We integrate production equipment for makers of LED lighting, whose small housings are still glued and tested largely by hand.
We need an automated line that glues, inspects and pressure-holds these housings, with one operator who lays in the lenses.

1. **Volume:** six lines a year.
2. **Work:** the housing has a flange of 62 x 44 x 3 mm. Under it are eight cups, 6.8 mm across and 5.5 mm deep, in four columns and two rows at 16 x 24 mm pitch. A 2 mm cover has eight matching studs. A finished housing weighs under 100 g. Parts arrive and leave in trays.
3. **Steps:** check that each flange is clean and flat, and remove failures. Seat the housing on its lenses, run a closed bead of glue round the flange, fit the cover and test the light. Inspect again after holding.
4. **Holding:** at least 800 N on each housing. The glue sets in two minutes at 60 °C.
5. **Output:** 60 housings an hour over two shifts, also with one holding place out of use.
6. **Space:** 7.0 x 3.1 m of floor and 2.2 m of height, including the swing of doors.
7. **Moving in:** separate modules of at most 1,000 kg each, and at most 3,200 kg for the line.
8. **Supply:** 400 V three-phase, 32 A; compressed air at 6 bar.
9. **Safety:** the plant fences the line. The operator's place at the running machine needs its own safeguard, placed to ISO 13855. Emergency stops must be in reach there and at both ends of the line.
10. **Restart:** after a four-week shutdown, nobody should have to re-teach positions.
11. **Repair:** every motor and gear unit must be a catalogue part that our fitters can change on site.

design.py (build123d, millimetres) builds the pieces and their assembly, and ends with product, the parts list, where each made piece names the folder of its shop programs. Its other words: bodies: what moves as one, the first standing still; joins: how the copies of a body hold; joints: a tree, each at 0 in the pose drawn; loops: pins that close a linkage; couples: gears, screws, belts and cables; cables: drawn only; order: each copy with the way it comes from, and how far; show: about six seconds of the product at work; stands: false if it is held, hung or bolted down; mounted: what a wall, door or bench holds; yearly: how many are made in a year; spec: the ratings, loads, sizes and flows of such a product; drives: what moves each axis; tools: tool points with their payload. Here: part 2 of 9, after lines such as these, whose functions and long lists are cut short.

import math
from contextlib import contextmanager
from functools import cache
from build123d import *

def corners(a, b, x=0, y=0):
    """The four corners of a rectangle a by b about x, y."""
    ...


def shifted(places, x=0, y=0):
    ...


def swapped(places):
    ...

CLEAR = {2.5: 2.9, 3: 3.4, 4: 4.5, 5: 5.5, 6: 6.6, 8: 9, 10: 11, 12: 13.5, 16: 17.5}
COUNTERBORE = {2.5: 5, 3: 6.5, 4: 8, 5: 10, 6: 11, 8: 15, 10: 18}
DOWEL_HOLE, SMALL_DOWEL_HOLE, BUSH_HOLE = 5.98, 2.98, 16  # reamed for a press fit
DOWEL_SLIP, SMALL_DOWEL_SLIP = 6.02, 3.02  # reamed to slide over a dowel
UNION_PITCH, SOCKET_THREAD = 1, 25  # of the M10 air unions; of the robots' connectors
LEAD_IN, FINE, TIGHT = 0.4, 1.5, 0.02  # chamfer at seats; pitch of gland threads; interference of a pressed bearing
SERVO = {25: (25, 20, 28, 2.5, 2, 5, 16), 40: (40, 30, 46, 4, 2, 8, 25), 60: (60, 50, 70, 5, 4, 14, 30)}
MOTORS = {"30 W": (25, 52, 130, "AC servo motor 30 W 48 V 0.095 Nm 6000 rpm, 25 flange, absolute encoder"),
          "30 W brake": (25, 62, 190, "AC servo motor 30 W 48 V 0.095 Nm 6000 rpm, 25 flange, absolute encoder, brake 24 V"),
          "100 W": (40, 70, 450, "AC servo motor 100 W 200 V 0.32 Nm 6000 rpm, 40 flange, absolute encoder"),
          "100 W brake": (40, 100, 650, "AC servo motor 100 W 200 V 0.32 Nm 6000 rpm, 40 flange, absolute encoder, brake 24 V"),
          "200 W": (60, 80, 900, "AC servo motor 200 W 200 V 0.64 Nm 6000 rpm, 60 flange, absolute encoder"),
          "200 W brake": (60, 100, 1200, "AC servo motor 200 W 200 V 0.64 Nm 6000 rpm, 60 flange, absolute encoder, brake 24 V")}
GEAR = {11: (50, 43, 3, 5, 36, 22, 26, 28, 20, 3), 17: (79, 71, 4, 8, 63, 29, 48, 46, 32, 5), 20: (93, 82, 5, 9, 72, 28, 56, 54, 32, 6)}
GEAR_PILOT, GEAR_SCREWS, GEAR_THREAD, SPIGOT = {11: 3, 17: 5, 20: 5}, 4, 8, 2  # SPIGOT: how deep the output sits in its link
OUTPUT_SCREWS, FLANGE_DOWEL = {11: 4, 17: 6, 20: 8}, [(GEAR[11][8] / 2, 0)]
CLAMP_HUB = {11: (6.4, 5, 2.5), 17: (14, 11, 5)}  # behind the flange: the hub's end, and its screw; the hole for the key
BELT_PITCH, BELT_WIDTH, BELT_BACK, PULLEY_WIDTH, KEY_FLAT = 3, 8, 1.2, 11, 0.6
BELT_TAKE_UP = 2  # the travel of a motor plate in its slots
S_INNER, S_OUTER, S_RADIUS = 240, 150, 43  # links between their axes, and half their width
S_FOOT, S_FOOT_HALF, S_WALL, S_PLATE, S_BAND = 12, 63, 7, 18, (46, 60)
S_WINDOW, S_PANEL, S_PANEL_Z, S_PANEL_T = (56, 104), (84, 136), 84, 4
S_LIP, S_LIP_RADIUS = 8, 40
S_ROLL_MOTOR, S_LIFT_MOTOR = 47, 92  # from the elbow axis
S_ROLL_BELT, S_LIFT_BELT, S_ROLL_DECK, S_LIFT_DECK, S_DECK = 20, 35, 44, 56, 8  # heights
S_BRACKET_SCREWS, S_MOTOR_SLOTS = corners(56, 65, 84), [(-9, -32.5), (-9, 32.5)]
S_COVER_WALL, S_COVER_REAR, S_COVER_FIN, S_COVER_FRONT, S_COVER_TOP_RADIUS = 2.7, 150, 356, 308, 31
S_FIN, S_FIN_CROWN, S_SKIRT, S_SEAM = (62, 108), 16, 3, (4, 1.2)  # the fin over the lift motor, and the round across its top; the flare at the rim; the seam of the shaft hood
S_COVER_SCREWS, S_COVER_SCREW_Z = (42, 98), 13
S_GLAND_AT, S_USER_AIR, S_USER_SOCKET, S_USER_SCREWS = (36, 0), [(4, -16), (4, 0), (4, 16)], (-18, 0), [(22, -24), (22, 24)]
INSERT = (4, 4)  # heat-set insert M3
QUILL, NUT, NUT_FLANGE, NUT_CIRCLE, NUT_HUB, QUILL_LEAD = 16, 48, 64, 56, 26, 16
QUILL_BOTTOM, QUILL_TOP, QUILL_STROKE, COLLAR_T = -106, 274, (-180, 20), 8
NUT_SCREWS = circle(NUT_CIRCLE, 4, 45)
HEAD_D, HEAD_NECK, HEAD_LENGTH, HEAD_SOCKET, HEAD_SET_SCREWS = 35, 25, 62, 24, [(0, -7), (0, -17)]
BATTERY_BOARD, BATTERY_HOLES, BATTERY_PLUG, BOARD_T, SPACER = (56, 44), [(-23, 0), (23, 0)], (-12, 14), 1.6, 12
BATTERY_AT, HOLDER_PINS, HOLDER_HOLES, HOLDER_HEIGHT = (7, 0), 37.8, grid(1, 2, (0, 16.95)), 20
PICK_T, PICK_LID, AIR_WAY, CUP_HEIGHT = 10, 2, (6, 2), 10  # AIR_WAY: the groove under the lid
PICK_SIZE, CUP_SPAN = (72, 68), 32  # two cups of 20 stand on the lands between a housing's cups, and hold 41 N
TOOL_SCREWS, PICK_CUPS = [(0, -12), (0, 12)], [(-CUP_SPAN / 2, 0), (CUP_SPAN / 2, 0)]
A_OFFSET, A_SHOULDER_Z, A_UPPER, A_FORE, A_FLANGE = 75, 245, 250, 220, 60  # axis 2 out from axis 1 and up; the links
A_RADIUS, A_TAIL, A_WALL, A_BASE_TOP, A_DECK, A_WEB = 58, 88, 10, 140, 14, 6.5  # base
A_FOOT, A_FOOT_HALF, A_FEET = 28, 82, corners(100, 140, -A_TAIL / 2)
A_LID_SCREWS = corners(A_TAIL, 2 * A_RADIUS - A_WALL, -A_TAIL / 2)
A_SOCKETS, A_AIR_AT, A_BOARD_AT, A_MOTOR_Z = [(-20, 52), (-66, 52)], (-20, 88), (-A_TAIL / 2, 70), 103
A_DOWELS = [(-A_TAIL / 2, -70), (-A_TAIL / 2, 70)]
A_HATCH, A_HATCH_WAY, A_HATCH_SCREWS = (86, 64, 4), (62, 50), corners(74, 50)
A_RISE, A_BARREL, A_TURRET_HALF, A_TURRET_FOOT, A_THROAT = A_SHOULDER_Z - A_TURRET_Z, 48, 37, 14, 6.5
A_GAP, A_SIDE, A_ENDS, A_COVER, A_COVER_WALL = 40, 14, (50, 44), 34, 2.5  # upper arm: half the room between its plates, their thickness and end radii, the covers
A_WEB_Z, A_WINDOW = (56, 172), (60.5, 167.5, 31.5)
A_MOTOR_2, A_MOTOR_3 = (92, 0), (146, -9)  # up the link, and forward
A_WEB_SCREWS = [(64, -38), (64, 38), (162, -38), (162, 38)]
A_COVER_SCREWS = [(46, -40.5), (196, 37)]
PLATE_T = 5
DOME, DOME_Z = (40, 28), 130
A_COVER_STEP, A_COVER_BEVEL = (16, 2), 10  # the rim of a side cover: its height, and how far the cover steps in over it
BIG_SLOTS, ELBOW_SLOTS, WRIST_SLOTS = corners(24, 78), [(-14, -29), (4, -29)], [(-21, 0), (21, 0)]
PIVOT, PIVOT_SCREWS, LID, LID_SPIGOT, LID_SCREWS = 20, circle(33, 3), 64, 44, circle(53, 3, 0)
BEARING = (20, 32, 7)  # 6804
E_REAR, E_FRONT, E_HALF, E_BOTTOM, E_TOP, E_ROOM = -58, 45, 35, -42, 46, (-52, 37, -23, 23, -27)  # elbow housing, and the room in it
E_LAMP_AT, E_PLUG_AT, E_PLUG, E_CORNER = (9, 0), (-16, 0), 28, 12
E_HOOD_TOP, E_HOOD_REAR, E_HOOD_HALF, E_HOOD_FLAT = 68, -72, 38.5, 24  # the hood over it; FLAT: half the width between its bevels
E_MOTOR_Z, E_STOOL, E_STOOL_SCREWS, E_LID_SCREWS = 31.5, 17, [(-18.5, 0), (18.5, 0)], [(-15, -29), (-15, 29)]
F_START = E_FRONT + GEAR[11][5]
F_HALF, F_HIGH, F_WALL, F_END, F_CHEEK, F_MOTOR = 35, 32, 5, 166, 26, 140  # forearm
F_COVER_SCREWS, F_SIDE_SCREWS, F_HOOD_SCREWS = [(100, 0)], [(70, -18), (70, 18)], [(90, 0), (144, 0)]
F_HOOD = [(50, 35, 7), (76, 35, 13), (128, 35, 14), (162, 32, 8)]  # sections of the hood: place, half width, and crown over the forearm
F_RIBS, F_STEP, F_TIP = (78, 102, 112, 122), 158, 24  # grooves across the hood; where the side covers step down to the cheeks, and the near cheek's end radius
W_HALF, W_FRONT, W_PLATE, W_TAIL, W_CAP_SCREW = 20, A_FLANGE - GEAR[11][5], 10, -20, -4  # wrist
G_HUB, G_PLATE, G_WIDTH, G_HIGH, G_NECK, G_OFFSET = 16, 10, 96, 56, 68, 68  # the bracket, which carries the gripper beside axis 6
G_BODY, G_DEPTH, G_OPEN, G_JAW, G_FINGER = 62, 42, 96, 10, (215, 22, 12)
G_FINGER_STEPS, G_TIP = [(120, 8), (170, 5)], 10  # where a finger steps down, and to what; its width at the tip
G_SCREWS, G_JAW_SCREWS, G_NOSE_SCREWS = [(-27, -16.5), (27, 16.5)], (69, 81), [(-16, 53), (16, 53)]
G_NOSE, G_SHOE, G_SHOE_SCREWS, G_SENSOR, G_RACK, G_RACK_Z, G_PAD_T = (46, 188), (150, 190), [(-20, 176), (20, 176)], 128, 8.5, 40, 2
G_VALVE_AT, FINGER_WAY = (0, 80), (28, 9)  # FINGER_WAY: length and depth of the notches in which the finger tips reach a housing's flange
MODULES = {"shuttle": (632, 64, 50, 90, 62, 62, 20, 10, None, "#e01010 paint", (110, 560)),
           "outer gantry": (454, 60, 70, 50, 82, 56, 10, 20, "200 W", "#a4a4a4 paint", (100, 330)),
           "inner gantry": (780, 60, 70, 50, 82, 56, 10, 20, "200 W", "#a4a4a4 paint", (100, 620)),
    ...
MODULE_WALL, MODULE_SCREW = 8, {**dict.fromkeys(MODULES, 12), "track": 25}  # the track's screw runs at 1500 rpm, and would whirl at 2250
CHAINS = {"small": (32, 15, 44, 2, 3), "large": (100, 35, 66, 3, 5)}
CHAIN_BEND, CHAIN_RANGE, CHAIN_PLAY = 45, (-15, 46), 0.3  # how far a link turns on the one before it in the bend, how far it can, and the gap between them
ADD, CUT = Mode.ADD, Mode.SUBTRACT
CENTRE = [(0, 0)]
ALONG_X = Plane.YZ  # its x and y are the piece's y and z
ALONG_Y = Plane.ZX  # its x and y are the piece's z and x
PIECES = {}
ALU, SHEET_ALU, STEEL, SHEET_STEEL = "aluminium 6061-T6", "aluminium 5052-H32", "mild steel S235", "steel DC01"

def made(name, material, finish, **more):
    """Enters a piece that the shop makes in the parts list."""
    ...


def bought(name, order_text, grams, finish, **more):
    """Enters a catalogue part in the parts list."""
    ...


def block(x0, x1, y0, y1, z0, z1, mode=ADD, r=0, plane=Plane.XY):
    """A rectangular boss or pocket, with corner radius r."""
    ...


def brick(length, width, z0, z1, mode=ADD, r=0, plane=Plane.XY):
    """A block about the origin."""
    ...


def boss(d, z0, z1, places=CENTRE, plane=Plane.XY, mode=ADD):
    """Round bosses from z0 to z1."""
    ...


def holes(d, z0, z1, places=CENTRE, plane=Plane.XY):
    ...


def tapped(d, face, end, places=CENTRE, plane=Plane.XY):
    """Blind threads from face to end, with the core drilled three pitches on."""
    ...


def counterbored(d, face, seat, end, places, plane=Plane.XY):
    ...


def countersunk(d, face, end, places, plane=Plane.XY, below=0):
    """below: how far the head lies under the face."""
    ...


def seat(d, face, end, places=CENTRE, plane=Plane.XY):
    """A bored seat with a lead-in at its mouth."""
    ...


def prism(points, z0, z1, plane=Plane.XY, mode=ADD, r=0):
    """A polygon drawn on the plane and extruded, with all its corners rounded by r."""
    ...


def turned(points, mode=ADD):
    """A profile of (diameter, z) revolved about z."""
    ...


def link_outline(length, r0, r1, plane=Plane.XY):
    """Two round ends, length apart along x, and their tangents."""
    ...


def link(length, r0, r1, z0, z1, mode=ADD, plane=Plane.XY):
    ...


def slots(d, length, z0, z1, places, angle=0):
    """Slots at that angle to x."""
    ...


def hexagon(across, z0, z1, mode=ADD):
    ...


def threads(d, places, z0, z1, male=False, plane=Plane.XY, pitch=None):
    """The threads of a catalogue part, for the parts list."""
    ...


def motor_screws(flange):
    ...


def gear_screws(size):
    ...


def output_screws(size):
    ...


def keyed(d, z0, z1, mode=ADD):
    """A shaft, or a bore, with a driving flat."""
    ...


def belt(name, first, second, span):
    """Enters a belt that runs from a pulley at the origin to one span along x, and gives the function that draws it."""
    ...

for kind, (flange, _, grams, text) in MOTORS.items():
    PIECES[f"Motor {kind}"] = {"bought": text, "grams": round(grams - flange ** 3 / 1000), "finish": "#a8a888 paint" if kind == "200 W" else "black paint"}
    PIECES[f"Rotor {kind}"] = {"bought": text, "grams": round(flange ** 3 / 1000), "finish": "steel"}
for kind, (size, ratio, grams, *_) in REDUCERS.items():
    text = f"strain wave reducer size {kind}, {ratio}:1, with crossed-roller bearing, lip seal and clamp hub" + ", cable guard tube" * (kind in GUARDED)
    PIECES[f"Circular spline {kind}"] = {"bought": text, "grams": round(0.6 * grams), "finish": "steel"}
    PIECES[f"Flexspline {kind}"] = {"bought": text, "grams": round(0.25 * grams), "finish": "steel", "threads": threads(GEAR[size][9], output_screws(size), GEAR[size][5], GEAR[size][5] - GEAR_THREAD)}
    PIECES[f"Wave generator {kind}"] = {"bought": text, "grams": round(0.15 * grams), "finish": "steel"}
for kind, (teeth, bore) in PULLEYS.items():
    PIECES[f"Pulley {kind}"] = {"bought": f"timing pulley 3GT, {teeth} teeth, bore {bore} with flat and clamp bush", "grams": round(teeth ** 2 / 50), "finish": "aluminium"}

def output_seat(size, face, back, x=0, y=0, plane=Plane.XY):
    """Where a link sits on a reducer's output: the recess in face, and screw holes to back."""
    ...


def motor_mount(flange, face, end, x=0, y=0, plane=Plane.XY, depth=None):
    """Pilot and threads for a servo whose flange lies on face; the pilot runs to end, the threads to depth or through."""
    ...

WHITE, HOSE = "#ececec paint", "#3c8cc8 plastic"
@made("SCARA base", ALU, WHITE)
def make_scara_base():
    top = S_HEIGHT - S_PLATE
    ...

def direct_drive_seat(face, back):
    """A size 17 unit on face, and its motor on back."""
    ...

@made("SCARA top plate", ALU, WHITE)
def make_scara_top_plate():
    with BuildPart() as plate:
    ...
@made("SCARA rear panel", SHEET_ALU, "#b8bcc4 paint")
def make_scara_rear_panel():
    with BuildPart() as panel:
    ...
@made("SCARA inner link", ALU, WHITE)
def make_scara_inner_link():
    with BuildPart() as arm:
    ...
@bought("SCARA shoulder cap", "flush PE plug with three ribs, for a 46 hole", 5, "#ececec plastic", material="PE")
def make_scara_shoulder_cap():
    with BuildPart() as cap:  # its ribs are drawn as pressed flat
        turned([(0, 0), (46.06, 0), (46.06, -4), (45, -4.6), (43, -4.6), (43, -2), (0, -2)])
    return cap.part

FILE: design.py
@made("SCARA outer link", ALU, "#585858 paint")
def make_scara_outer_link():
    with BuildPart() as arm:
        link(S_OUTER, S_RADIUS, S_RADIUS, 0, S_LIP)
        link(S_OUTER, S_LIP_RADIUS, S_LIP_RADIUS, S_LIP, S_PLATE)
        direct_drive_seat(0, S_PLATE)
        block(42, S_OUTER - 36, -22, 22, 5, S_PLATE, CUT, r=10)  # lightening pocket
        seat(NUT, 0, S_PLATE, [(S_OUTER, 0)])
        tapped(4, 0, 10, shifted(NUT_SCREWS, S_OUTER))
        tapped(4, S_PLATE, S_PLATE - 10, S_BRACKET_SCREWS)
        for side in (-1, 1):
            tapped(3, side * S_LIP_RADIUS, side * (S_LIP_RADIUS - 7), [(S_COVER_SCREW_Z, x) for x in S_COVER_SCREWS], ALONG_Y)
    return arm.part


@made("SCARA drive bracket", ALU, "aluminium")
def make_scara_drive_bracket():
    """Carries the roll and lift motors and the screw nut over their belts."""
    step = (S_ROLL_MOTOR + S_LIFT_MOTOR) / 2
    with BuildPart() as bracket:
        block(S_ROLL_MOTOR - 23, S_OUTER + 5, -38, 38, S_PLATE, S_LIFT_DECK, r=5)
        boss(76, S_PLATE, S_LIFT_DECK, [(S_OUTER, 0)])
        for x, deck, end in ((S_ROLL_MOTOR, S_ROLL_DECK, step), (S_LIFT_MOTOR, S_LIFT_DECK, S_LIFT_MOTOR + 6)):
            block(0, end, -40, 40, deck - S_DECK, S_LIFT_DECK, CUT)
            tapped(4, deck - S_DECK, deck - S_DECK - 10, shifted(S_MOTOR_SLOTS, x))
        block(S_ROLL_MOTOR - 16, S_LIFT_MOTOR + 23, -27, 27, S_PLATE, S_LIFT_DECK, CUT, r=7)
        block(S_LIFT_MOTOR, S_OUTER + 40, -27, 27, S_PLATE, S_LIFT_DECK - S_DECK, CUT)
        block(119, S_OUTER + 40, -45, 45, S_PLATE, S_LIFT_DECK - S_DECK, CUT)
        seat(NUT, S_LIFT_DECK, S_LIFT_DECK - S_DECK, [(S_OUTER, 0)])
        holes(4, S_LIFT_DECK - S_DECK, S_LIFT_DECK, shifted(NUT_SCREWS, S_OUTER))
        holes(CLEAR[4], S_PLATE, S_LIFT_DECK, S_BRACKET_SCREWS)
    return bracket.part


@made("SCARA motor plate", ALU, "aluminium")
def make_scara_motor_plate():
    """Lies on the bracket's walls, and slides there to tighten its belt."""
    with BuildPart() as plate:
        prism([(-21, -38), (3, -38), (3, -21), (21, -21), (21, 21), (3, 21), (3, 38), (-21, 38)], 0, S_DECK, r=4.5)
        motor_mount(40, 0, S_DECK)
        slots(CLEAR[4], BELT_TAKE_UP, 0, S_DECK, S_MOTOR_SLOTS)
    return plate.part


def scara_cover_body(inset):
    """The cover's outer body, or with inset the room in it."""
    low, high, top = S_RADIUS - inset, S_COVER_TOP_RADIUS - inset, S_COVER_FIN - inset - 1
    with BuildPart(mode=Mode.PRIVATE) as body:
        loft([link_outline(S_OUTER, low, low, Plane.XY.offset(S_PLATE)), link_outline(S_OUTER, high, high, Plane.XY.offset(S_COVER_FIN))])
        side = [(-60, 0), (S_OUTER + 60, 0), (S_OUTER + 60, S_COVER_FRONT - inset), (S_FIN[0] + inset, S_COVER_FRONT - inset), (S_FIN[0] + inset, S_COVER_REAR - inset), (-60, S_COVER_REAR - inset)]
        prism(side, -60, 60, Plane.XZ, Mode.INTERSECT)
        fillet([edge for edge in body.edges() if edge.center().Z > S_COVER_REAR and edge.center().X < S_FIN[1] - 20 and edge.length > 100], 12 - inset)
        fillet(body.edges().group_by(Axis.Z)[-1], 7 - inset)
        with BuildPart(mode=Mode.PRIVATE) as fin:
            block(S_FIN[0] + inset + 0.5, S_FIN[1] - inset, -high, high, S_COVER_FRONT - 20, top)
            fillet(fin.edges().filter_by(Axis.X).group_by(Axis.Z)[-1], S_FIN_CROWN - inset)
            fillet([edge for end in (0, -1) for edge in fin.faces().sort_by(Axis.X)[end].edges().sort_by(Axis.Z)[1:]], 11 - inset)
        add(fin.part)
        link(S_OUTER, low, low, S_LIP - inset, S_PLATE)
    return body.part


@made("SCARA cover", "PA12", "#e4e4e4 plastic")
def make_scara_cover():
    outer, room, skin = scara_cover_body(0), scara_cover_body(S_COVER_WALL), scara_cover_body(S_SEAM[1])
    with BuildPart(mode=Mode.PRIVATE) as seam:  # the shaft hood is one piece with the cover
        with BuildSketch(Plane.XZ):
            with BuildLine():
                rise = Line((S_FIN[1] + 5, S_COVER_FRONT + 5), (S_FIN[1] + 5, 215))
                JernArc(rise @ 1, rise % 1, 170, 62)
            trace(line_width=S_SEAM[0])
        extrude(amount=60, both=True)
        add(skin, mode=CUT)
    with BuildPart() as cover:
        link(S_OUTER, S_RADIUS + S_SKIRT, S_RADIUS + S_SKIRT, 3, S_LIP + 2)
        chamfer(cover.edges().group_by(Axis.Z)[-1], S_SKIRT - 1)
        add(outer)
        link(S_OUTER, S_RADIUS + 0.3, S_RADIUS + 0.3, 0, S_LIP, CUT)
        add(room, mode=CUT)
        add(seam.part, mode=CUT)
        boss(44, S_COVER_FRONT - 1, S_COVER_FRONT + 5, [(S_OUTER, 0)])
        boss(30, S_COVER_FRONT + 5, S_COVER_FRONT + 18, [(S_OUTER, 0)])
        holes(25, S_COVER_FRONT - 4, S_COVER_FRONT + 15, [(S_OUTER, 0)])
        boss(9, S_COVER_REAR - 10, S_COVER_REAR - 1, S_USER_SCREWS)
        holes(CLEAR[3], S_COVER_REAR - 10, S_COVER_REAR, S_USER_SCREWS)
        holes(INSERT[0], S_COVER_REAR - INSERT[1], S_COVER_REAR, S_USER_SCREWS)
        block(-27, 52, -18.5, 18.5, S_COVER_REAR - 4, S_COVER_REAR + 1, CUT, r=8)
        block(S_USER_AIR[0][0] - 7, S_USER_AIR[0][0] + 7, -24, 24, S_COVER_REAR - 4, S_COVER_REAR + 1, CUT, r=4)
        holes(CLEAR[3], -60, 60, [(S_COVER_SCREW_Z, x) for x in S_COVER_SCREWS], ALONG_Y)
    return cover.part


@made("SCARA user panel", SHEET_ALU, "#30363c paint")
def make_scara_user_panel():
    with BuildPart() as panel:
        boss(68, 0, S_PANEL_T)
        block(0, S_FIN[0] - 6, -34, 34, 0, S_PANEL_T)
        holes(CLEAR[3], 0, S_PANEL_T, S_USER_SCREWS)
        holes(20, 0, S_PANEL_T, [S_GLAND_AT])
        holes(12, 0, S_PANEL_T, [S_USER_SOCKET])
        holes(10, 0, S_PANEL_T, S_USER_AIR)
    return panel.part


@made("Pick head", ALU, "#8a90a8 paint")
def make_pick_head():
    with BuildPart() as head:
        turned([(QUILL + 1, 0), (HEAD_NECK - 1, 0), (HEAD_NECK, -0.5), (HEAD_NECK, -32), (HEAD_D - 1, -32), (HEAD_D, -32.5), (HEAD_D, -HEAD_LENGTH + 1), (HEAD_D - 2, -HEAD_LENGTH),
                (5, -HEAD_LENGTH), (5, -HEAD_LENGTH + 10), (4.2, -HEAD_LENGTH + 10), (4.2, -HEAD_SOCKET), (QUILL + 0.03, -HEAD_SOCKET), (QUILL + 0.03, -0.5)])
        holes(4, 0, HEAD_NECK, HEAD_SET_SCREWS, ALONG_X)
        tapped(4, -HEAD_LENGTH, 9 - HEAD_LENGTH, TOOL_SCREWS)
    return head.part


def tool_blank(z0, z1):
    """The outline that the vacuum tool and its lid share."""
    brick(*PICK_SIZE, z0, z1, r=3.5)
    holes(CLEAR[5], z0, z1)
    holes(CLEAR[4], z0, z1, TOOL_SCREWS)


@made("Pick plate", ALU, "#a8b0e0 paint")
def make_pick_plate():
    width, depth = AIR_WAY
    with BuildPart() as plate:
        tool_blank(-PICK_T, -PICK_LID)
        brick(CUP_SPAN + width, width, -PICK_LID - depth, -PICK_LID, CUT, r=2.6)
        holes(5, -PICK_T, 0, PICK_CUPS)
    return plate.part


@made("Pick plate lid", SHEET_ALU, "#e8e8f4 paint")
def make_pick_plate_lid():
    with BuildPart() as lid:
        tool_blank(-PICK_LID, 0)
    return lid.part


@bought("Hollow screw", "hollow screw M5 x 16 with cross hole and sealing head", 3, "brass", threads=threads(5, CENTRE, 0, -16, male=True))
def make_hollow_screw():
    with BuildPart() as screw:
        boss(5, -16, 0)
        hexagon(8, 0, 4)
        holes(2.5, -16, -5)
        holes(2, -3, 3, [(0, -7)], ALONG_X)
    return screw.part


@made("Battery board", "FR4", "green plastic")
def make_battery_board():
    """Keeps the absolute encoders alive from a lithium thionyl chloride cell of 3.6 V and 2.1 Ah."""
    with BuildPart() as board:
        brick(*BATTERY_BOARD, 0, BOARD_T)
        holes(3.2, 0, BOARD_T, BATTERY_HOLES)
        holes(3.2, 0, BOARD_T, shifted(HOLDER_HOLES, *BATTERY_AT))  # two nylon snap rivets fix the holder; they go on with the board's parts and are left undrawn
    return board.part


@bought("Threaded insert", "INSERT M3x4", 0.2, "brass")
def make_threaded_insert():
    with BuildPart() as insert:
        boss(INSERT[0], -INSERT[1], 0)
        holes(3, -INSERT[1], 0)
    return insert.part


@bought("Board spacer", "hexagon spacer M3 x 12, tapped through", 2, "brass", threads=threads(3, CENTRE, 0, SPACER))
def make_board_spacer():
    with BuildPart() as spacer:
        hexagon(5.5, 0, SPACER)
        holes(3, 0, SPACER)
    return spacer.part


SPLINE = "ball screw spline 16 x 16, hollow shaft 380 long with flat and tapped end, two rotary nuts"


@bought("Quill", SPLINE, 400, "steel", threads=threads(10, CENTRE, QUILL_TOP, QUILL_TOP - 10, pitch=UNION_PITCH))
def make_quill():
    with BuildPart() as shaft:
        keyed(QUILL, QUILL_BOTTOM, QUILL_BOTTOM + HEAD_SOCKET)
        boss(QUILL, QUILL_BOTTOM + HEAD_SOCKET, QUILL_TOP)
        holes(9, QUILL_BOTTOM, QUILL_TOP)
        holes(10, QUILL_TOP - 10, QUILL_TOP)
    return shaft.part


def nut_housing(below, above):
    """The outer ring of a rotary nut; its flange lies from z = -6 to 0."""
    with BuildPart() as ring:
        boss(NUT - 0.02, -below, above)
        boss(NUT_FLANGE, -6, 0)
        holes(NUT_HUB + 6.1, -below, above)
        holes(NUT_HUB + 12.1, -8.05, -1.95)
        holes(CLEAR[4], -6, 0, NUT_SCREWS)
    return ring.part


def rotary_nut(below, above, hub):
    with BuildPart() as nut:
        boss(NUT_HUB + 6, -below, above)
        boss(NUT_HUB + 12, -8, -2)
        keyed(NUT_HUB, above, hub)
        holes(QUILL + 0.1, -below, hub)
    return nut.part


@bought("Spline nut housing", SPLINE, 170, "blackened steel")
def make_spline_nut_housing():
    return nut_housing(18, S_PLATE)


@bought("Spline nut", SPLINE, 160, "steel")
def make_spline_nut():
    return rotary_nut(18, S_ROLL_BELT, S_ROLL_BELT + PULLEY_WIDTH)


@bought("Screw nut housing", SPLINE, 170, "blackened steel")
def make_screw_nut_housing():
    return nut_housing(28, S_DECK)


@bought("Screw nut", SPLINE, 160, "steel")
def make_screw_nut():
    return rotary_nut(28, S_LIFT_DECK - S_LIFT_BELT - PULLEY_WIDTH, S_LIFT_DECK - S_LIFT_BELT)


@bought("Stop collar", "slit clamp collar 16 x 28 x 8", 22, "steel")
def make_stop_collar():
    with BuildPart() as collar:
        boss(28, 0, COLLAR_T)
        holes(QUILL, 0, COLLAR_T)
        block(0, 14, -0.5, 0.5, 0, COLLAR_T, CUT)
    return collar.part


@bought("Suction cup", "suction cup 20, NBR, on an M5 stud", 8, "black rubber", threads=threads(5, CENTRE, 0, 6, male=True))
def make_suction_cup():
    with BuildPart() as cup:
        turned([(2, 6), (5, 6), (5, 0), (10, 0), (10, -5), (20, -10), (18, -10), (2, -6)])
    return cup.part


@bought("Air fitting", "push-in bulkhead union M10 x 1, for 4 tube at both ends", 8, "#3c8cc8 plastic", threads=threads(10, CENTRE, 0, -10, male=True, pitch=UNION_PITCH))
def make_air_fitting():
    with BuildPart() as fitting:
        turned([(2.5, -3), (4, -3), (4, -14), (8, -14), (8, -10), (10, -10), (10, 0), (12, 0), (12, 13), (8, 13), (8, 15), (11, 15), (11, 17), (4, 17), (4, 4), (2.5, 4)])
    return fitting.part


@bought("Air swivel", "ball-bearing rotary elbow M10 x 1, push-in for 4 tube, for vacuum", 14, "#3c8cc8 plastic", threads=threads(10, CENTRE, 0, -7, male=True, pitch=UNION_PITCH))
def make_air_swivel():
    """Its elbow stands still while the quill turns."""
    with BuildPart() as swivel:  # stem and elbow are drawn as one
        turned([(0, -7), (10, -7), (10, 0), (13, 0), (13, 14), (0, 14)])
        boss(8, -11, 0, [(0, 8)], ALONG_X)
        holes(3, -7, 9)
        holes(4, -11, 0, [(0, 8)], ALONG_X)
    return swivel.part


def bulkhead(shank, collar, height, bore):
    """The body of a fitting that is screwed into a panel, whose face is z = 0."""
    turned([(bore, -7), (shank, -7), (shank, 0), (collar, 0), (collar, 6), (collar - 5, 6), (collar - 5, height), (bore, height)])


M20_STUB = threads(20, CENTRE, 0, -7, male=True, pitch=FINE)


@bought("Conduit gland", "conduit fitting M20 for 16 conduit", 20, "#d0d0d0 plastic", threads=M20_STUB)
def make_conduit_gland():
    with BuildPart() as gland:
        bulkhead(20, 30, 22, 16.4)
    return gland.part


@bought("Conduit elbow", "swivel conduit elbow M20 for 16 conduit", 40, "#404040 plastic", threads=M20_STUB)
def make_conduit_elbow():
    with BuildPart() as elbow:
        bulkhead(20, 30, 12, 16.4)
        block(-15, 15, -15, 14, 10, 44, r=6)
        boss(32, 14, 34, [(27, 0)], ALONG_Y)
        holes(16.4, 0, 34)
        holes(16.4, 0, 34, [(27, 0)], ALONG_Y)
    return elbow.part


SOCKET_STUB = threads(SOCKET_THREAD, CENTRE, 0, -7, male=True, pitch=FINE)


def plugged_socket(cable_d):
    with BuildPart() as socket:
        bulkhead(SOCKET_THREAD, 34, 40, 20)
        boss(20, -6, 0)  # the insert with its contacts
        turned([(cable_d, 40), (26, 40), (18, 70), (cable_d, 70)])
    return socket.part


@bought("Robot socket", "keyed circular connector, M25 mount, 48 poles 250 V 5 A and earth, with plug", 110, "#707070 paint", threads=SOCKET_STUB)
def make_robot_socket():
    return plugged_socket(12)


@bought("Power socket", "keyed circular connector, M25 mount, 30 poles 250 V 8 A and earth, with plug", 110, "#707070 paint", threads=SOCKET_STUB)
def make_power_socket():
    return plugged_socket(13)


@bought("User socket", "keyed circular connector M12, 12 poles", 10, "#2c6c9c plastic", threads=threads(12, CENTRE, 0, -7, male=True, pitch=FINE))
def make_user_socket():
    with BuildPart() as socket:
        bulkhead(12, 19, 14, 6)
    return socket.part


make_roll_belt = belt("Roll belt", "20T 8", "60T 26", S_OUTER - S_ROLL_MOTOR)
make_lift_belt = belt("Lift belt", "30T 8", "40T 26", S_OUTER - S_LIFT_MOTOR)


# ======== Six-axis arm ========
@made("Arm base", ALU, WHITE)
def make_arm_base():
    top, back = A_BASE_TOP - A_DECK, Plane.XY.rotated((0, 0, 180))
    with BuildPart() as base:
        link(A_TAIL, A_RADIUS, A_RADIUS, 0, top, plane=back)
        with BuildSketch() as foot:
            add(link_outline(A_TAIL, A_RADIUS, A_RADIUS).moved(Pos(-A_TAIL, 0)))
            with Locations((-A_TAIL / 2, 0)):
                Rectangle(A_TAIL + 36, 2 * A_FOOT_HALF)
            fillet(foot.vertices().filter_by(lambda v: abs(v.Y) > A_RADIUS / 2), 11)
        extrude(amount=A_FOOT)
        link(A_TAIL, A_RADIUS - A_WALL, A_RADIUS - A_WALL, 0, top, CUT, back)
        holes(CLEAR[8], 0, A_FOOT, A_FEET)
        tapped(5, top, top - 12, A_LID_SCREWS)
        holes(DOWEL_SLIP, 0, A_FOOT, A_DOWELS)
        holes(SOCKET_THREAD, -A_RADIUS, -A_RADIUS + A_WALL, swapped(A_SOCKETS), ALONG_Y)
        holes(10, -A_RADIUS, -A_RADIUS + A_WALL, swapped([A_AIR_AT]), ALONG_Y)
        north = Plane((A_BOARD_AT[0], A_RADIUS, A_BOARD_AT[1]), x_dir=(1, 0, 0), z_dir=(0, -1, 0))
        brick(*A_HATCH_WAY, 0, A_WALL, CUT, r=6.5, plane=north)
        holes(4, 0, A_WALL, A_HATCH_SCREWS, north)
    return base.part


@made("Arm hatch", SHEET_ALU, WHITE)
def make_arm_hatch():
    """Comes off with the battery board, so that the cell can be changed."""
    length, height, t = A_HATCH
    with BuildPart() as hatch:
        brick(length, height, -t, 0, r=5)
        holes(CLEAR[4], -t, 0, A_HATCH_SCREWS)
        countersunk(3, -t, 0, BATTERY_HOLES)
    return hatch.part


@made("Arm base deck", ALU, WHITE)
def make_arm_base_deck():
    """Carries the axis 1 unit on top and its motor below."""
    ribs, back = A_MOTOR_Z + PLATE_T - A_BASE_TOP, Plane.XY.rotated((0, 0, 180))
    with BuildPart() as deck:
        link(A_TAIL, A_RADIUS, A_RADIUS, -A_DECK, 0, plane=back)
        for side in (-1, 1):
            block(-A_TAIL - 18, -A_TAIL + 18, side * 32, side * 44.5, ribs, -A_DECK, r=4)
        link(A_TAIL, 25, 25, -A_DECK, -A_WEB, CUT, back)
        seat(GEAR[20][6], 0, -GEAR_PILOT[20] - 0.2)
        holes(44, -A_DECK, 0)
        holes(5, -A_DECK, 0, gear_screws(20))
        tapped(4, ribs, ribs + 10, shifted(BIG_SLOTS, -A_TAIL))
        holes(CLEAR[5], -A_DECK, 0, A_LID_SCREWS)
    return deck.part


def motor_plate(length, width, flange, places, screw):
    """A plate with slots, by which its belt is tightened."""
    brick(length, width, 0, PLATE_T, r=3)
    motor_mount(flange, 0, PLATE_T)
    slots(CLEAR[screw], BELT_TAKE_UP, 0, PLATE_T, places)


@made("Large motor plate", ALU, "aluminium")
def make_large_motor_plate():
    with BuildPart() as plate:
        motor_plate(62, 87, 60, BIG_SLOTS, 4)
        boss(94, 0, PLATE_T, mode=Mode.INTERSECT)
    return plate.part


@made("Elbow motor plate", ALU, "aluminium")
def make_elbow_motor_plate():
    with BuildPart() as plate:
        block(-22, 22, -34, 21, 0, PLATE_T, r=3)
        motor_mount(40, 0, PLATE_T)
        slots(CLEAR[4], BELT_TAKE_UP, 0, PLATE_T, ELBOW_SLOTS)
    return plate.part


@made("Wrist motor plate", ALU, "aluminium")
def make_wrist_motor_plate():
    with BuildPart() as plate:
        motor_plate(52, 30, 25, WRIST_SLOTS, 3)
    return plate.part


def lid_seat(face, x, z, turn):
    """The seat of a bearing lid in a side that faces along y."""
    inward, plane = -math.copysign(1, face), ALONG_Y.location * Pos(z, x, 0) * Rot(0, 0, turn)
    holes(LID + 0.5, face, face + 4 * inward, plane=Plane(plane))
    seat(LID_SPIGOT, face + 4 * inward, face + 12 * inward, plane=Plane(plane))
    return Plane(plane), face + 4 * inward


@made("Arm shoulder", ALU, WHITE)
def make_arm_shoulder():
    rear, axis = A_OFFSET - A_BARREL, [(A_RISE, A_OFFSET)]
    with BuildPart() as turret:
        with BuildSketch(Plane.XZ):
            with BuildLine():
                barrel = CenterArc((A_OFFSET, A_RISE), A_BARREL, -58, 238)
                Line(barrel @ 1, (rear, A_TURRET_FOOT + A_THROAT))
                RadiusArc((rear, A_TURRET_FOOT + A_THROAT), (rear - A_THROAT, A_TURRET_FOOT), A_THROAT)
                Polyline((rear - A_THROAT, A_TURRET_FOOT), (-36, A_TURRET_FOOT), (-36, -SPIGOT), (38, -SPIGOT), barrel @ 0)
            make_face()
        extrude(amount=A_TURRET_HALF, both=True)
        output_seat(20, -SPIGOT, A_TURRET_FOOT)
        holes(14, 0, A_TURRET_FOOT)
        output_seat(20, -A_TURRET_HALF, 0, *axis[0], ALONG_Y)
        plane, floor = lid_seat(A_TURRET_HALF, A_OFFSET, A_RISE, 37)
        holes(LID_SPIGOT, floor, -A_TURRET_HALF + SPIGOT + A_TURRET_FOOT, axis, ALONG_Y)
        tapped(4, floor, floor - 9, LID_SCREWS, plane)
        link(33, 11, 11, -14, A_TURRET_HALF, CUT, Plane(plane.location * Rot(0, 0, 180)))  # cable way
        holes(12, rear, rear + 26, [(0, 47)], ALONG_X)
    return turret.part


@made("Bearing lid", ALU, "aluminium")
def make_bearing_lid():
    _, outside, width = BEARING
    with BuildPart() as lid:
        turned([(outside + 0.8, 0), (LID, 0), (LID, -4), (LID_SPIGOT - 0.03, -4), (LID_SPIGOT - 0.03, -9.5), (LID_SPIGOT - 1, -10), (28, -10), (28, -width), (outside - TIGHT, -width), (outside - TIGHT, -0.4)])
        countersunk(4, 0, -4, LID_SCREWS)
    return lid.part


@made("Pivot sleeve", "steel C45", "steel")
def make_pivot_sleeve():
    with BuildPart() as sleeve:
        turned([(16, 4), (42, 4), (42, 0), (PIVOT + TIGHT / 2, 0), (PIVOT + TIGHT / 2, -A_SIDE - 12), (PIVOT - 1, -A_SIDE - 13), (14, -A_SIDE - 13), (14, 3)])
        holes(CLEAR[4], 0, 4, PIVOT_SCREWS)
    return sleeve.part


@bought("Bearing inner ring", "BEARING 6804", None, "steel")
def make_bearing_inner_ring():
    with BuildPart() as ring:
        boss(23.8, 0, BEARING[2])
        holes(BEARING[0], 0, BEARING[2])
    return ring.part


@bought("Bearing outer ring", "BEARING 6804", None, "steel")
def make_bearing_outer_ring():
    with BuildPart() as ring:
        boss(BEARING[1], 0, BEARING[2])
        holes(24.2, 0, BEARING[2])
    return ring.part


def side_plate(size, gear_x, pivot_x, motor_holes):
    """x runs up the link from axis 2, and z outward."""
    link(A_UPPER, *A_ENDS, 0, A_SIDE)
    seat(GEAR[size][4], A_SIDE, 0, [(gear_x, 0)])
    holes(GEAR[size][2], 0, A_SIDE, shifted(gear_screws(size), gear_x))
    seat(PIVOT + 0.03, A_SIDE, 0, [(pivot_x, 0)])
    holes(4, 0, A_SIDE, shifted(PIVOT_SCREWS, pivot_x) + motor_holes + A_COVER_SCREWS)
    block(A_WINDOW[0], A_WINDOW[1], -A_WINDOW[2], A_WINDOW[2], 0, A_SIDE, CUT, r=6.5)
    counterbored(5, A_SIDE, A_SIDE - 6, 0, A_WEB_SCREWS)


@made("Shoulder side plate", ALU, WHITE)
def make_shoulder_side_plate():
    with BuildPart() as plate:
        side_plate(20, 0, A_UPPER, shifted(BIG_SLOTS, *A_MOTOR_2))
    return plate.part


@made("Elbow side plate", ALU, WHITE)
def make_elbow_side_plate():
    with BuildPart() as plate:
        side_plate(17, A_UPPER, 0, shifted(ELBOW_SLOTS, *A_MOTOR_3))
    return plate.part

@made("Upper arm web", ALU, "#909090 paint")
def make_upper_arm_web():
    with BuildPart() as web:
        block(*A_WEB_Z, -44, 44, -A_GAP, A_GAP, r=6)
        block(A_WINDOW[0], A_WINDOW[1], -A_WINDOW[2], A_WINDOW[2], -A_GAP, A_GAP, CUT, r=6.5)
        for side in (-1, 1):
            tapped(5, side * A_GAP, side * (A_GAP - 14), A_WEB_SCREWS)
        holes(4, -44, 44, [(0, DOME_Z)], ALONG_Y)
    return web.part


@made("Upper arm dome", "PA12", "#f4f4f4 plastic")
def make_upper_arm_dome():
    with BuildPart() as dome:
        with BuildSketch(Plane.XZ):
            with BuildLine():
                EllipticalCenterArc((0, 0), DOME[0], DOME[1], arc_size=90)
                EllipticalCenterArc((0, 0), DOME[0] - 2.5, DOME[1] - 2.5, arc_size=90)
                Line((DOME[0], 0), (DOME[0] - 2.5, 0))
                Line((0, DOME[1]), (0, DOME[1] - 2.5))
            make_face()
        revolve(axis=Axis.Z)
        boss(12, 0, DOME[1] - 2)
        holes(CLEAR[4], 0, 4)
        holes(8, 4, DOME[1])
    return dome.part


def side_cover_body(inset):
    """A rim, a step, and a wide bevel round a flat face; with inset, the room in it."""
    (rim, step), ends = A_COVER_STEP, (A_ENDS[0] + 1 - inset, A_ENDS[1] - inset)
    with BuildPart(mode=Mode.PRIVATE) as body:
        link(A_UPPER, ends[0] - step, ends[1] - step, 0, A_COVER - inset)
        chamfer(body.edges().group_by(Axis.Z)[-1], A_COVER_BEVEL - inset / 2)
        link(A_UPPER, *ends, 0, rim + step - inset)
        chamfer(body.faces().filter_by(Axis.Z).sort_by(Axis.Z)[1].outer_wire().edges(), step / 2)
    return body.part


@made("Upper arm cover", "PA12", "#dcdcdc plastic")
def make_upper_arm_cover():
    outer, inner = side_cover_body(0), side_cover_body(A_COVER_WALL)
    with BuildPart() as cover:
        add(outer)
        with BuildPart(mode=Mode.PRIVATE) as room:
            add(inner)
            holes(13, 0, A_COVER, A_COVER_SCREWS)
        add(room.part, mode=CUT)
        holes(CLEAR[4], 0, 6, A_COVER_SCREWS)
        holes(8, 6, A_COVER, A_COVER_SCREWS)
    return cover.part


@made("Elbow housing", ALU, WHITE)
def make_elbow_housing():
    x0, x1, y0, y1, bottom = E_ROOM
    with BuildPart() as housing:
        block(E_BOTTOM, E_TOP, E_REAR, E_FRONT, -E_HALF, E_HALF, plane=ALONG_Y)
        low, high = housing.edges().filter_by(Axis.Y).group_by(Axis.Z)
        chamfer([*low, high.sort_by(Axis.X)[0]], E_CORNER)
        block(x0, x1, y0, y1, bottom, E_TOP, CUT, r=9)
        block(x1 - 30, x1 + 1, y0, y1, E_MOTOR_Z - 14, E_TOP, CUT, r=3.5)
        output_seat(17, E_HALF, y1, plane=ALONG_Y)
        plane, floor = lid_seat(-E_HALF, 0, 0, 0)
        holes(4, floor, y0, LID_SCREWS, plane)
        seat(GEAR[11][6], E_FRONT, x1, plane=ALONG_X)
        tapped(3, E_FRONT, E_FRONT - 6, gear_screws(11), ALONG_X)
        holes(4.2, x1 - 2, E_FRONT, shifted(E_STOOL_SCREWS, 0, E_MOTOR_Z), ALONG_X)  # wide, so that the belt can be tightened
        tapped(3, E_TOP, E_TOP - 7, E_LID_SCREWS)
    return housing.part


def elbow_hood_body():
    """Facets that slope to the front, the sides and the overhanging rear; about axis 3."""
    half, flat, top, rear = E_HOOD_HALF, E_HOOD_FLAT, E_HOOD_TOP, E_HOOD_REAR
    with BuildPart(mode=Mode.PRIVATE) as body:
        prism([(E_FRONT, E_BOTTOM), (E_FRONT, top - 12), (20, top), (-35, top), (rear, 28), (rear, -24), (E_REAR, E_BOTTOM)], -half, half, Plane.XZ)
        prism([(-half, E_BOTTOM), (half, E_BOTTOM), (half, E_TOP + 4), (flat, top), (-flat, top), (-half, E_TOP + 4)], rear, E_FRONT, ALONG_X, Mode.INTERSECT)
        prism([(E_FRONT, -half), (E_FRONT, half), (E_REAR - 3, half), (rear, flat), (rear, -flat), (E_REAR - 3, -half)], E_BOTTOM, top, mode=Mode.INTERSECT)
    return body.part


@made("Elbow lid", "PA12", "#f4f4f4 plastic")
def make_elbow_lid():
    """A hood over the elbow housing's top and rear."""
    outer, inside = elbow_hood_body(), E_HALF + 0.3
    inner = offset(outer, -A_COVER_WALL, kind=Kind.INTERSECTION)
    with BuildPart() as lid:
        add(outer)
        fillet([edge for edge in lid.edges() if edge.center().Z > E_BOTTOM + 1 and edge.center().X < E_FRONT - 1], 7)
        with BuildPart(mode=Mode.PRIVATE) as room:
            add(inner)
            holes(11, E_TOP, E_HOOD_TOP, E_LID_SCREWS)
        add(room.part, mode=CUT)
        block(E_REAR - 0.3, E_FRONT, -inside, inside, E_BOTTOM, E_TOP - E_CORNER, CUT)
        block(0, E_FRONT, -inside, inside, 0, E_TOP + 0.3, CUT)
        block(-36, E_FRONT, -E_HOOD_HALF, E_HOOD_HALF, E_BOTTOM, E_TOP - E_CORNER + 1, CUT)
        block(E_HOOD_REAR, 0, -E_HOOD_HALF, E_HOOD_HALF, E_BOTTOM, E_BOTTOM + 8, CUT)
        for side in (-1, 1):
            block(-44, E_FRONT - 6, side * (E_HOOD_HALF - 1), side * E_HOOD_HALF, E_TOP - 1, E_TOP + 1, CUT)
        boss(E_PLUG, E_HOOD_TOP - 1, E_HOOD_TOP + 2.5, [E_PLUG_AT])
        chamfer(lid.edges().group_by(Axis.Z)[-1], 1.5)
        counterbored(3, E_HOOD_TOP, E_TOP + 4, E_TOP, E_LID_SCREWS)
        holes(8, E_HOOD_TOP - 3, E_HOOD_TOP, [E_LAMP_AT])
    return lid.part


@bought("Brake lamp", "snap-in indicator lamp 8, amber, 24 V", 2, "#e08818 plastic")
def make_brake_lamp():
    """Lit while the brakes are open."""
    with BuildPart() as lamp:
        turned([(0, -9), (7, -9), (8.6, -3.5), (8.6, -2.55), (7.9, -2.55), (7.9, 0), (11, 0), (11, 2), (7, 4), (0, 4)])
        holes(6.6, -7, 0)
    return lamp.part


@made("Motor stool", ALU, "aluminium")
def make_motor_stool():
    """Holds the axis 4 motor off the elbow's front wall, over its pulley."""
    with BuildPart() as stool:
        brick(44, 26, 0, E_STOOL, r=2)
        brick(26, 30, 4, E_STOOL, CUT)
        motor_mount(25, 0, 4)
        tapped(3, E_STOOL, E_STOOL - 8, E_STOOL_SCREWS)
    return stool.part


@made("Forearm", ALU, WHITE)
def make_forearm():
    start, axis = F_START - SPIGOT, [(0, A_FORE)]
    with BuildPart() as arm:
        block(-F_HIGH, F_HIGH, start, F_END, -F_HALF, F_HALF, r=4, plane=ALONG_Y)
        block(-F_HIGH, F_HIGH, F_END - 10, A_FORE, F_CHEEK, F_HALF, plane=ALONG_Y)
        boss(2 * F_HIGH, F_CHEEK, F_HALF, axis, ALONG_Y)
        block(-F_HIGH + F_WALL, F_HIGH - F_WALL, start + 10, F_END + 12, -F_HALF, F_CHEEK, CUT, r=9, plane=ALONG_Y)
        output_seat(11, start, start + 10, plane=ALONG_X)
        holes(10, start, start + 10, plane=ALONG_X)
        seat(GEAR[11][4], F_HALF, F_CHEEK, axis, ALONG_Y)
        holes(3, F_CHEEK, F_HALF, shifted(gear_screws(11), 0, A_FORE) + swapped(shifted(WRIST_SLOTS, F_MOTOR) + F_COVER_SCREWS), ALONG_Y)
        block(-14, 14, F_MOTOR - 15, F_MOTOR + 15, F_CHEEK, F_HALF, CUT, r=3.5, plane=ALONG_Y)
        tapped(3, -F_HALF, -F_HALF + 8, swapped(F_SIDE_SCREWS), ALONG_Y)
        holes(3, F_HIGH - F_WALL - 1, F_HIGH, F_HOOD_SCREWS)
    return arm.part


def hood_section(x, half, crown, inset=0):
    """An arch across the forearm's top."""
    half, eave, ridge = half - inset, F_HIGH + 3.5 - inset, F_HIGH + crown - inset
    with BuildSketch(ALONG_X.offset(x), mode=Mode.PRIVATE) as section:
        with BuildLine():
            Polyline((-half, eave), (-half, F_HIGH - inset), (half, F_HIGH - inset), (half, eave))
            ThreePointArc((half, eave), (0, ridge), (-half, eave))
        make_face()
    return section.sketch


def hood_body(inset):
    with BuildPart(mode=Mode.PRIVATE) as body:
        loft([hood_section(*section, inset) for section in F_HOOD])
    return body.part


@made("Forearm hood", "PA12", "#f4f4f4 plastic")
def make_forearm_hood():
    """The forearm's ribbed back, with a collar round the gear of axis 4."""
    outer, skin, inner = hood_body(0), hood_body(1.2), hood_body(3)
    start, end, top = F_HOOD[0][0], F_HOOD[-1][0], F_HIGH + 15
    with BuildPart(mode=Mode.PRIVATE) as grooves:
        for x in F_RIBS:
            block(x - 1.5, x + 1.5, 4 - F_HALF, F_HALF - 4, F_HIGH, top + 2)
        add(skin, mode=CUT)
    with BuildPart(mode=Mode.PRIVATE) as room:
        add(inner)
        block(F_START, end - 3, -F_HALF, F_HALF, 0, top, Mode.INTERSECT)
        holes(11, 0, top, F_HOOD_SCREWS)
    with BuildPart() as hood:
        block(-F_HALF + 1, F_HALF - 1, 8 - F_HIGH, F_HIGH + 2, start, F_START - SPIGOT - 0.3, plane=ALONG_X)
        block(-F_HALF + 4, F_HALF - 4, -2 * F_HIGH, F_HIGH, start, F_START, CUT, r=10, plane=ALONG_X)
        add(outer)
        add(grooves.part, mode=CUT)
        boss(26, F_HIGH + 4, top, F_HOOD_SCREWS[1:])
        add(room.part, mode=CUT)
        counterbored(3, top + 1, F_HIGH + 5, F_HIGH, F_HOOD_SCREWS)
    return hood.part


def forearm_cover_body(start, depth, cheek, tip, inset):
    """A bevelled box, and beyond a step the cheek round axis 5. x runs along the forearm, and z outward."""
    high = F_HIGH - inset
    with BuildPart(mode=Mode.PRIVATE) as box:
        block(start + inset, F_STEP - inset, -high, high, 0, depth - inset, r=6 - inset / 2)
        chamfer(box.edges().group_by(Axis.Z)[-1], 4 - inset / 2)
    with BuildPart(mode=Mode.PRIVATE) as body:
        link(A_FORE - F_MOTOR, high - 1, tip - inset, 0, cheek - inset, plane=Plane((F_MOTOR, 0, 0)))
        chamfer(body.edges().group_by(Axis.Z)[-1], 4 - inset / 2)
        add(box.part)
    return body.part


@made("Wrist belt cover", "PA12", "#dcdcdc plastic")
def make_wrist_belt_cover():
    outer, room = [forearm_cover_body(88, 27, 24, F_HIGH - 1, inset) for inset in (0, A_COVER_WALL)]
    with BuildPart() as cover:
        add(outer)
        add(room, mode=CUT)
        boss(11, 0, 25, F_COVER_SCREWS)
        counterbored(3, 27, 5, 0, F_COVER_SCREWS)
    return cover.part


@made("Forearm cover", "PA12", "#dcdcdc plastic")
def make_forearm_cover():
    outer, room = [forearm_cover_body(F_START - SPIGOT, 16, 9, F_TIP, inset) for inset in (0, A_COVER_WALL)]
    with BuildPart() as cover:
        add(outer)
        add(room, mode=CUT)
        block(F_START, F_START + 9, 6 - F_HIGH, F_HIGH - 6, 0, 13.5)
        counterbored(3, 16, 5, 0, F_SIDE_SCREWS)
    return cover.part


@made("Wrist housing", ALU, WHITE)
def make_wrist_housing():
    back = W_FRONT - W_PLATE
    with BuildPart() as wrist:
        block(-20, 20, W_TAIL, W_FRONT, -W_HALF, W_HALF, plane=ALONG_Y)
        block(-17, 17, W_TAIL - 10, back, -W_HALF, 13, CUT, r=4.5, plane=ALONG_Y)
        seat(GEAR[11][7], W_HALF, W_HALF - SPIGOT, plane=ALONG_Y)
        countersunk(3, 13, W_HALF, output_screws(11), ALONG_Y)
        seat(GEAR[11][6], W_FRONT, W_FRONT - GEAR_PILOT[11] - 0.2, plane=ALONG_X)
        holes(SERVO[25][1], back, W_FRONT - 1, plane=ALONG_X)
        holes(2.5, back, W_FRONT, motor_screws(25), ALONG_X)
        tapped(3, W_FRONT, W_FRONT - 7, gear_screws(11), ALONG_X)
        holes(3, 17, 20, [(W_CAP_SCREW, 0)])
        _, depth, key_hole = CLAMP_HUB[11]
        holes(key_hole, -W_HALF, 0, [(0, W_FRONT - depth)], ALONG_Y)  # for the key to the hub of axis 6
    return wrist.part


@made("Wrist cap", "PA12", "#f4f4f4 plastic")
def make_wrist_cap():
    with BuildPart() as cap:
        block(-23, 23, W_TAIL - 13, 8, -W_HALF - 3, W_HALF, plane=ALONG_Y)
        fillet(cap.edges().filter_by(Axis.Y).group_by(Axis.X)[0], 14)
        block(-20, 20, W_TAIL - 2, 9, -W_HALF - 0.5, W_HALF, CUT, plane=ALONG_Y)
        block(-14.5, 14.5, W_TAIL - 10, 0, -W_HALF - 0.5, W_HALF - 2.5, CUT, r=4, plane=ALONG_Y)
        block(-5, 5, -12, 9, -W_HALF - 3, -W_HALF, CUT, plane=ALONG_Y)
        holes(CLEAR[3], 20, 23, [(W_CAP_SCREW, 0)])
    return cap.part


@made("Gripper adapter", ALU, "#f0e000 paint")
def make_gripper_adapter():
    """A hub on the flange, a neck, and a wide head for the gripper."""
    top, low, high = G_HUB + G_PLATE, G_OFFSET - G_HIGH / 2, G_OFFSET + G_HIGH / 2
    half = [(12, -24), (22, -14), (G_NECK / 2, low), (G_WIDTH / 2, low), (G_WIDTH / 2, high)]
    with BuildPart() as adapter:
        boss(38, -SPIGOT, G_HUB)
        prism(half + [(-x, y) for x, y in half[::-1]], G_HUB, top, r=6.5)
        block(-20, 20, G_OFFSET - 36, G_OFFSET, G_HUB + 4, top, CUT, r=6.5)  # lightening pocket
        output_seat(11, -SPIGOT, top)
        holes(COUNTERBORE[3], 8, top, output_screws(11))
        holes(4, G_HUB, top, shifted(G_SCREWS, 0, G_OFFSET))
        holes(5, G_HUB, top, [G_VALVE_AT])
        holes(SMALL_DOWEL_HOLE, 0, G_HUB, FLANGE_DOWEL)
        holes(CLEAR[3], G_HUB, top, FLANGE_DOWEL)
    return adapter.part


@bought("Gripper valve", "miniature solenoid valve 5/2, 24 V, on an M5 stud", 35, "#f0e000 plastic", threads=threads(5, CENTRE, 0, -8, male=True))
def make_gripper_valve():
    with BuildPart() as valve:
        boss(5, -8, 0)
        brick(20, 18, 0, 17, r=2)
        brick(44, 18, 17, 28, r=3)
        boss(9, -20, 20, [(0, 8)], ALONG_X)
    return valve.part


def gripper_case(length, height, level):
    """Two pistons with racks at that level, and a pinion between them."""
    brick(length, G_DEPTH, 0, height, r=3)
    holes(10.1, -length / 2, length / 2, [(-G_RACK, level), (G_RACK, level)], ALONG_X)
    holes(2 * G_RACK - 10, level - 8.1, level + 8.1)


def gripper_pinion(level):
    boss(2 * G_RACK - 10.2, level - 8, level + 8)


WIDE_GRIPPER = "rack and pinion gripper cylinder, long stroke 68, bore 10, 80 N, with check valve"


@bought("Wide gripper", WIDE_GRIPPER, 420, "#f0f0f0 paint", threads=threads(4, swapped(G_NOSE_SCREWS), G_DEPTH / 2, G_DEPTH / 2 - 8, plane=ALONG_Y))
def make_wide_gripper():
    """Its jaws run past each other in two slots of its front."""
    with BuildPart() as body:
        gripper_case(G_WIDTH, G_BODY, G_RACK_Z)
        for y in (-G_RACK, G_RACK):
            block(-G_WIDTH / 2, G_WIDTH / 2, y - 3.05, y + 3.05, G_RACK_Z, G_BODY, CUT)
        for z in (14, 24, 36):
            block(-G_WIDTH / 2, G_WIDTH / 2, G_DEPTH / 2 - 1.5, G_DEPTH / 2, z, z + 3, CUT)
        counterbored(4, G_BODY, 50, 0, G_SCREWS)
        holes(4, G_DEPTH / 2 - 8, G_DEPTH / 2, swapped(G_NOSE_SCREWS), ALONG_Y)
    return body.part


@bought("Wide gripper jaw", WIDE_GRIPPER, 70, "steel", threads=threads(4, [(0, z) for z in G_JAW_SCREWS], G_OPEN / 2, G_OPEN / 2 - G_JAW, plane=ALONG_X))
def make_wide_gripper_jaw():
    face = G_OPEN / 2
    with BuildPart() as jaw:
        block(face - G_JAW, face, -15, 15, G_BODY + 0.1, G_BODY + 26)
        block(face - 36, face, -G_RACK - 3, -G_RACK + 3, G_RACK_Z, G_BODY - 0.1)
        block(face - G_JAW, face, -G_RACK - 3, -G_RACK + 3, G_RACK_Z, G_BODY + 1)
        boss(10, -18, face, [(-G_RACK, G_RACK_Z)], ALONG_X)
        holes(4, face - G_JAW, face, [(0, z) for z in G_JAW_SCREWS], ALONG_X)
    return jaw.part


@bought("Wide gripper pinion", WIDE_GRIPPER, 5, "steel")
def make_wide_gripper_pinion():
    with BuildPart() as pinion:
        gripper_pinion(G_RACK_Z)
    return pinion.part


def finger_outline(start, inset=0):
    length, width, _ = G_FINGER
    half = [(start, width / 2 - inset), (length - 50, width / 2 - inset), (length - inset, G_TIP / 2 - inset)]
    return [(x, -y) for x, y in half] + half[::-1]


@made("Gripper finger", ALU, "#e0e0e0 paint")
def make_gripper_finger():
    length, width, t = G_FINGER
    with BuildPart() as finger:
        prism(finger_outline(G_BODY + 1), 0, t, r=3)
        for x, thickness in G_FINGER_STEPS:
            block(x, length, -width, width, thickness, t, CUT)
        counterbored(4, t, 6, 0, [(x, 0) for x in G_JAW_SCREWS])
    return finger.part


@made("Finger pad", "silicone", "#404040 rubber")
def make_finger_pad():
    """The pads meet a housing 2 before the jaws' stroke ends."""
    with BuildPart() as pad:
        prism(finger_outline(G_FINGER[0] - 110, 1), -G_PAD_T, 0)
    return pad.part


@made("Gripper nose", SHEET_ALU, "#b8b8b8 paint")
def make_gripper_nose():
    """Holds the part sensor over the work; y runs along the fingers."""
    start, end = G_NOSE
    half = [(34, start), (34, G_SENSOR - 26), (24, G_SENSOR - 20), (24, G_SHOE[0] - 6), (30, G_SHOE[0]), (30, end)]
    with BuildPart() as nose:
        prism(half + [(-x, y) for x, y in half[::-1]], 0, 3, r=2)
        holes(CLEAR[4], 0, 3, G_NOSE_SCREWS)
        holes(4, 0, 3, G_SHOE_SCREWS)
        holes(8, 0, 3, [(0, G_SENSOR)])
        slots(6, 40, 0, 3, [(0, G_BODY + 6), (0, G_SENSOR - 30)])
    return nose.part


@made("Nose shoe", SHEET_ALU, "#909090 paint")
def make_nose_shoe():
    """The nose's renewable edge, which guards the sensor."""
    with BuildPart() as shoe:
        block(-32, 32, *G_SHOE, 0, 3, r=3)
        holes(CLEAR[4], 0, 3, G_SHOE_SCREWS)
    return shoe.part


@bought("Part sensor", "photoelectric sensor M8, 24 V PNP", 15, "#f0e000 plastic", threads=threads(8, CENTRE, 0, -5, male=True, pitch=1))
def make_part_sensor():
    with BuildPart() as sensor:
        boss(8, -5, 0)
        brick(26, 16, 0, 14, r=3)
    return sensor.part


make_waist_belt = belt("Waist belt", "36T 14", "40T 25", A_TAIL)
make_shoulder_belt = belt("Shoulder belt", "36T 14", "40T 25", A_MOTOR_2[0])
make_elbow_belt = belt("Elbow belt", "30T 8", "32T 20", math.hypot(A_UPPER - A_MOTOR_3[0], A_MOTOR_3[1]))
make_twist_belt = belt("Twist belt", "22T 5", "24T 14", E_MOTOR_Z)
make_wrist_belt = belt("Wrist belt", "22T 5", "24T 12", A_FORE - F_MOTOR)


# ======== Linear modules, cylinders and rotary tables ========
def module_screws(kind):
    _, width, *_, stations = MODULES[kind]
    return [(x, side * (width / 2 - MODULE_WALL - 5)) for x in stations for side in (-1, 1)]


def saddle_screws(kind):
    _, width, _, saddle, *_ = MODULES[kind]
    return corners(saddle - 20, width - 16)


def module_stroke(kind):
    """Where the saddle's middle may stand, from the motor's face."""
    length, _, _, saddle, _, head, end, *_ = MODULES[kind]
    return head + saddle / 2, length - end - saddle / 2


@cache
def make_module_body(kind):
    """Guide channel, cover strip and end bearings. x runs from the motor's face, and the underside is z = 0."""
    length, width, height, _, top, head, end, _, motor, *_ = MODULES[kind]
    inner, axis = width / 2 - MODULE_WALL, [(0, height / 2)]
    with BuildPart() as body:
        block(0, length, -width / 2, width / 2, 0, height)
        block(head, length - end, -inner, inner, MODULE_WALL, height - 3, CUT)
        for side in (-1, 1):
            block(head, length - end, side * (inner - 7), side * width, height - 8, height, CUT)
        if motor:
            flange = MOTORS[motor][0]
            holes(SERVO[flange][1], 0, head - 6, axis, ALONG_X)
            holes(SERVO[flange][3], 0, 9, shifted(motor_screws(flange), *axis[0]), ALONG_X)
        else:
            block(0, head - 22, -width, width, height - 6, height, CUT)
            holes(31, 6, head - 6, axis, ALONG_X)
            holes(6, 0, 2, corners(width - 16, height - 22, 0, height / 2 - 3), ALONG_X)  # the sunk screws of its end cap
            for side in (-1, 1):  # the slots for its limit sensors, and the seam of its motor
                block(head, length - end, side * (width / 2 - 2), side * width, 14, 19, CUT)
                block(head - 1, head, side * (width / 2 - 1), side * width, 0, height, CUT)
            for x in (head - end, length - end):
                block(x, x + end, -width / 2, width / 2, height, top - 2, r=2)
        holes(MODULE_SCREW[kind] + 0.1, 6, length - 3, axis, ALONG_X)
        if kind.endswith("gantry"):  # the open housing of its coupling, and that housing's seam
            block(12, height - 12, 11, head - 9, 0, width / 2, CUT, r=4, plane=ALONG_Y)
            block(11, head - 9, -17, 17, height / 2, height, CUT, r=4)
            block(head - 1.5, head, width / 2 - 1, width, 0, height, CUT)
        holes(5, 0, MODULE_WALL, module_screws(kind))
    return body.part


@cache
def make_module_slider(kind):
    _, width, height, saddle, top, *_ = MODULES[kind]
    inner = width - 2 * MODULE_WALL
    with BuildPart() as slider:
        brick(saddle, inner - 0.1, MODULE_WALL + 0.05, height + 1)
        brick(saddle, inner - 12, height - 8.5, height + 1, CUT)
        brick(saddle, width, height + 1, top)
        holes(5, height + 1, top, saddle_screws(kind))
        holes(MODULE_SCREW[kind] + 0.2, -saddle, saddle, [(0, height / 2)], ALONG_X)
    return slider.part


@cache
def make_module_screw(kind):
    """The ball screw with its coupling, or with its own rotor; z runs along it."""
    length, _, _, _, _, head, _, _, motor, *_ = MODULES[kind]
    with BuildPart() as screw:
        boss(MODULE_SCREW[kind], 7, length - 4)
        boss(24 if motor else 30, 7, head - 7)
        if motor:
            _, _, _, _, _, shaft, reach = SERVO[MOTORS[motor][0]]
            keyed(shaft, 7, reach + 1, CUT)
    return screw.part


for kind, (length, width, height, saddle, top, head, end, lead, motor, finish, _) in MODULES.items():
    text = f"ball screw module {width} x {length}, screw {MODULE_SCREW[kind]} x {lead}, with ball guide, limit sensors and buffers"
    text += ", clamp coupling" if motor else f", built-in servo motor {100 if kind == 'shuttle' else 50} W"
    holes_in_body = threads(5, module_screws(kind), 0, MODULE_WALL)
    if motor:
        holes_in_body += threads(SERVO[MOTORS[motor][0]][3], shifted(motor_screws(MOTORS[motor][0]), 0, height / 2), 0, 9, plane=ALONG_X)
    PIECES[f"Module body {kind}"] = {"bought": text, "grams": round(length * (width + 2 * height) / 36), "finish": finish, "threads": holes_in_body}
    PIECES[f"Module slider {kind}"] = {"bought": text, "grams": round(saddle * width * height / 400), "finish": finish, "threads": threads(5, saddle_screws(kind), top, height + 1)}
    PIECES[f"Module screw {kind}"] = {"bought": text, "grams": round(length * MODULE_SCREW[kind] ** 2 / 170), "finish": "steel"}


def chain_rise(kind):
    """From a chain's lower run to its upper one."""
    return CHAINS[kind][0] / math.tan(math.radians(CHAIN_BEND / 2))
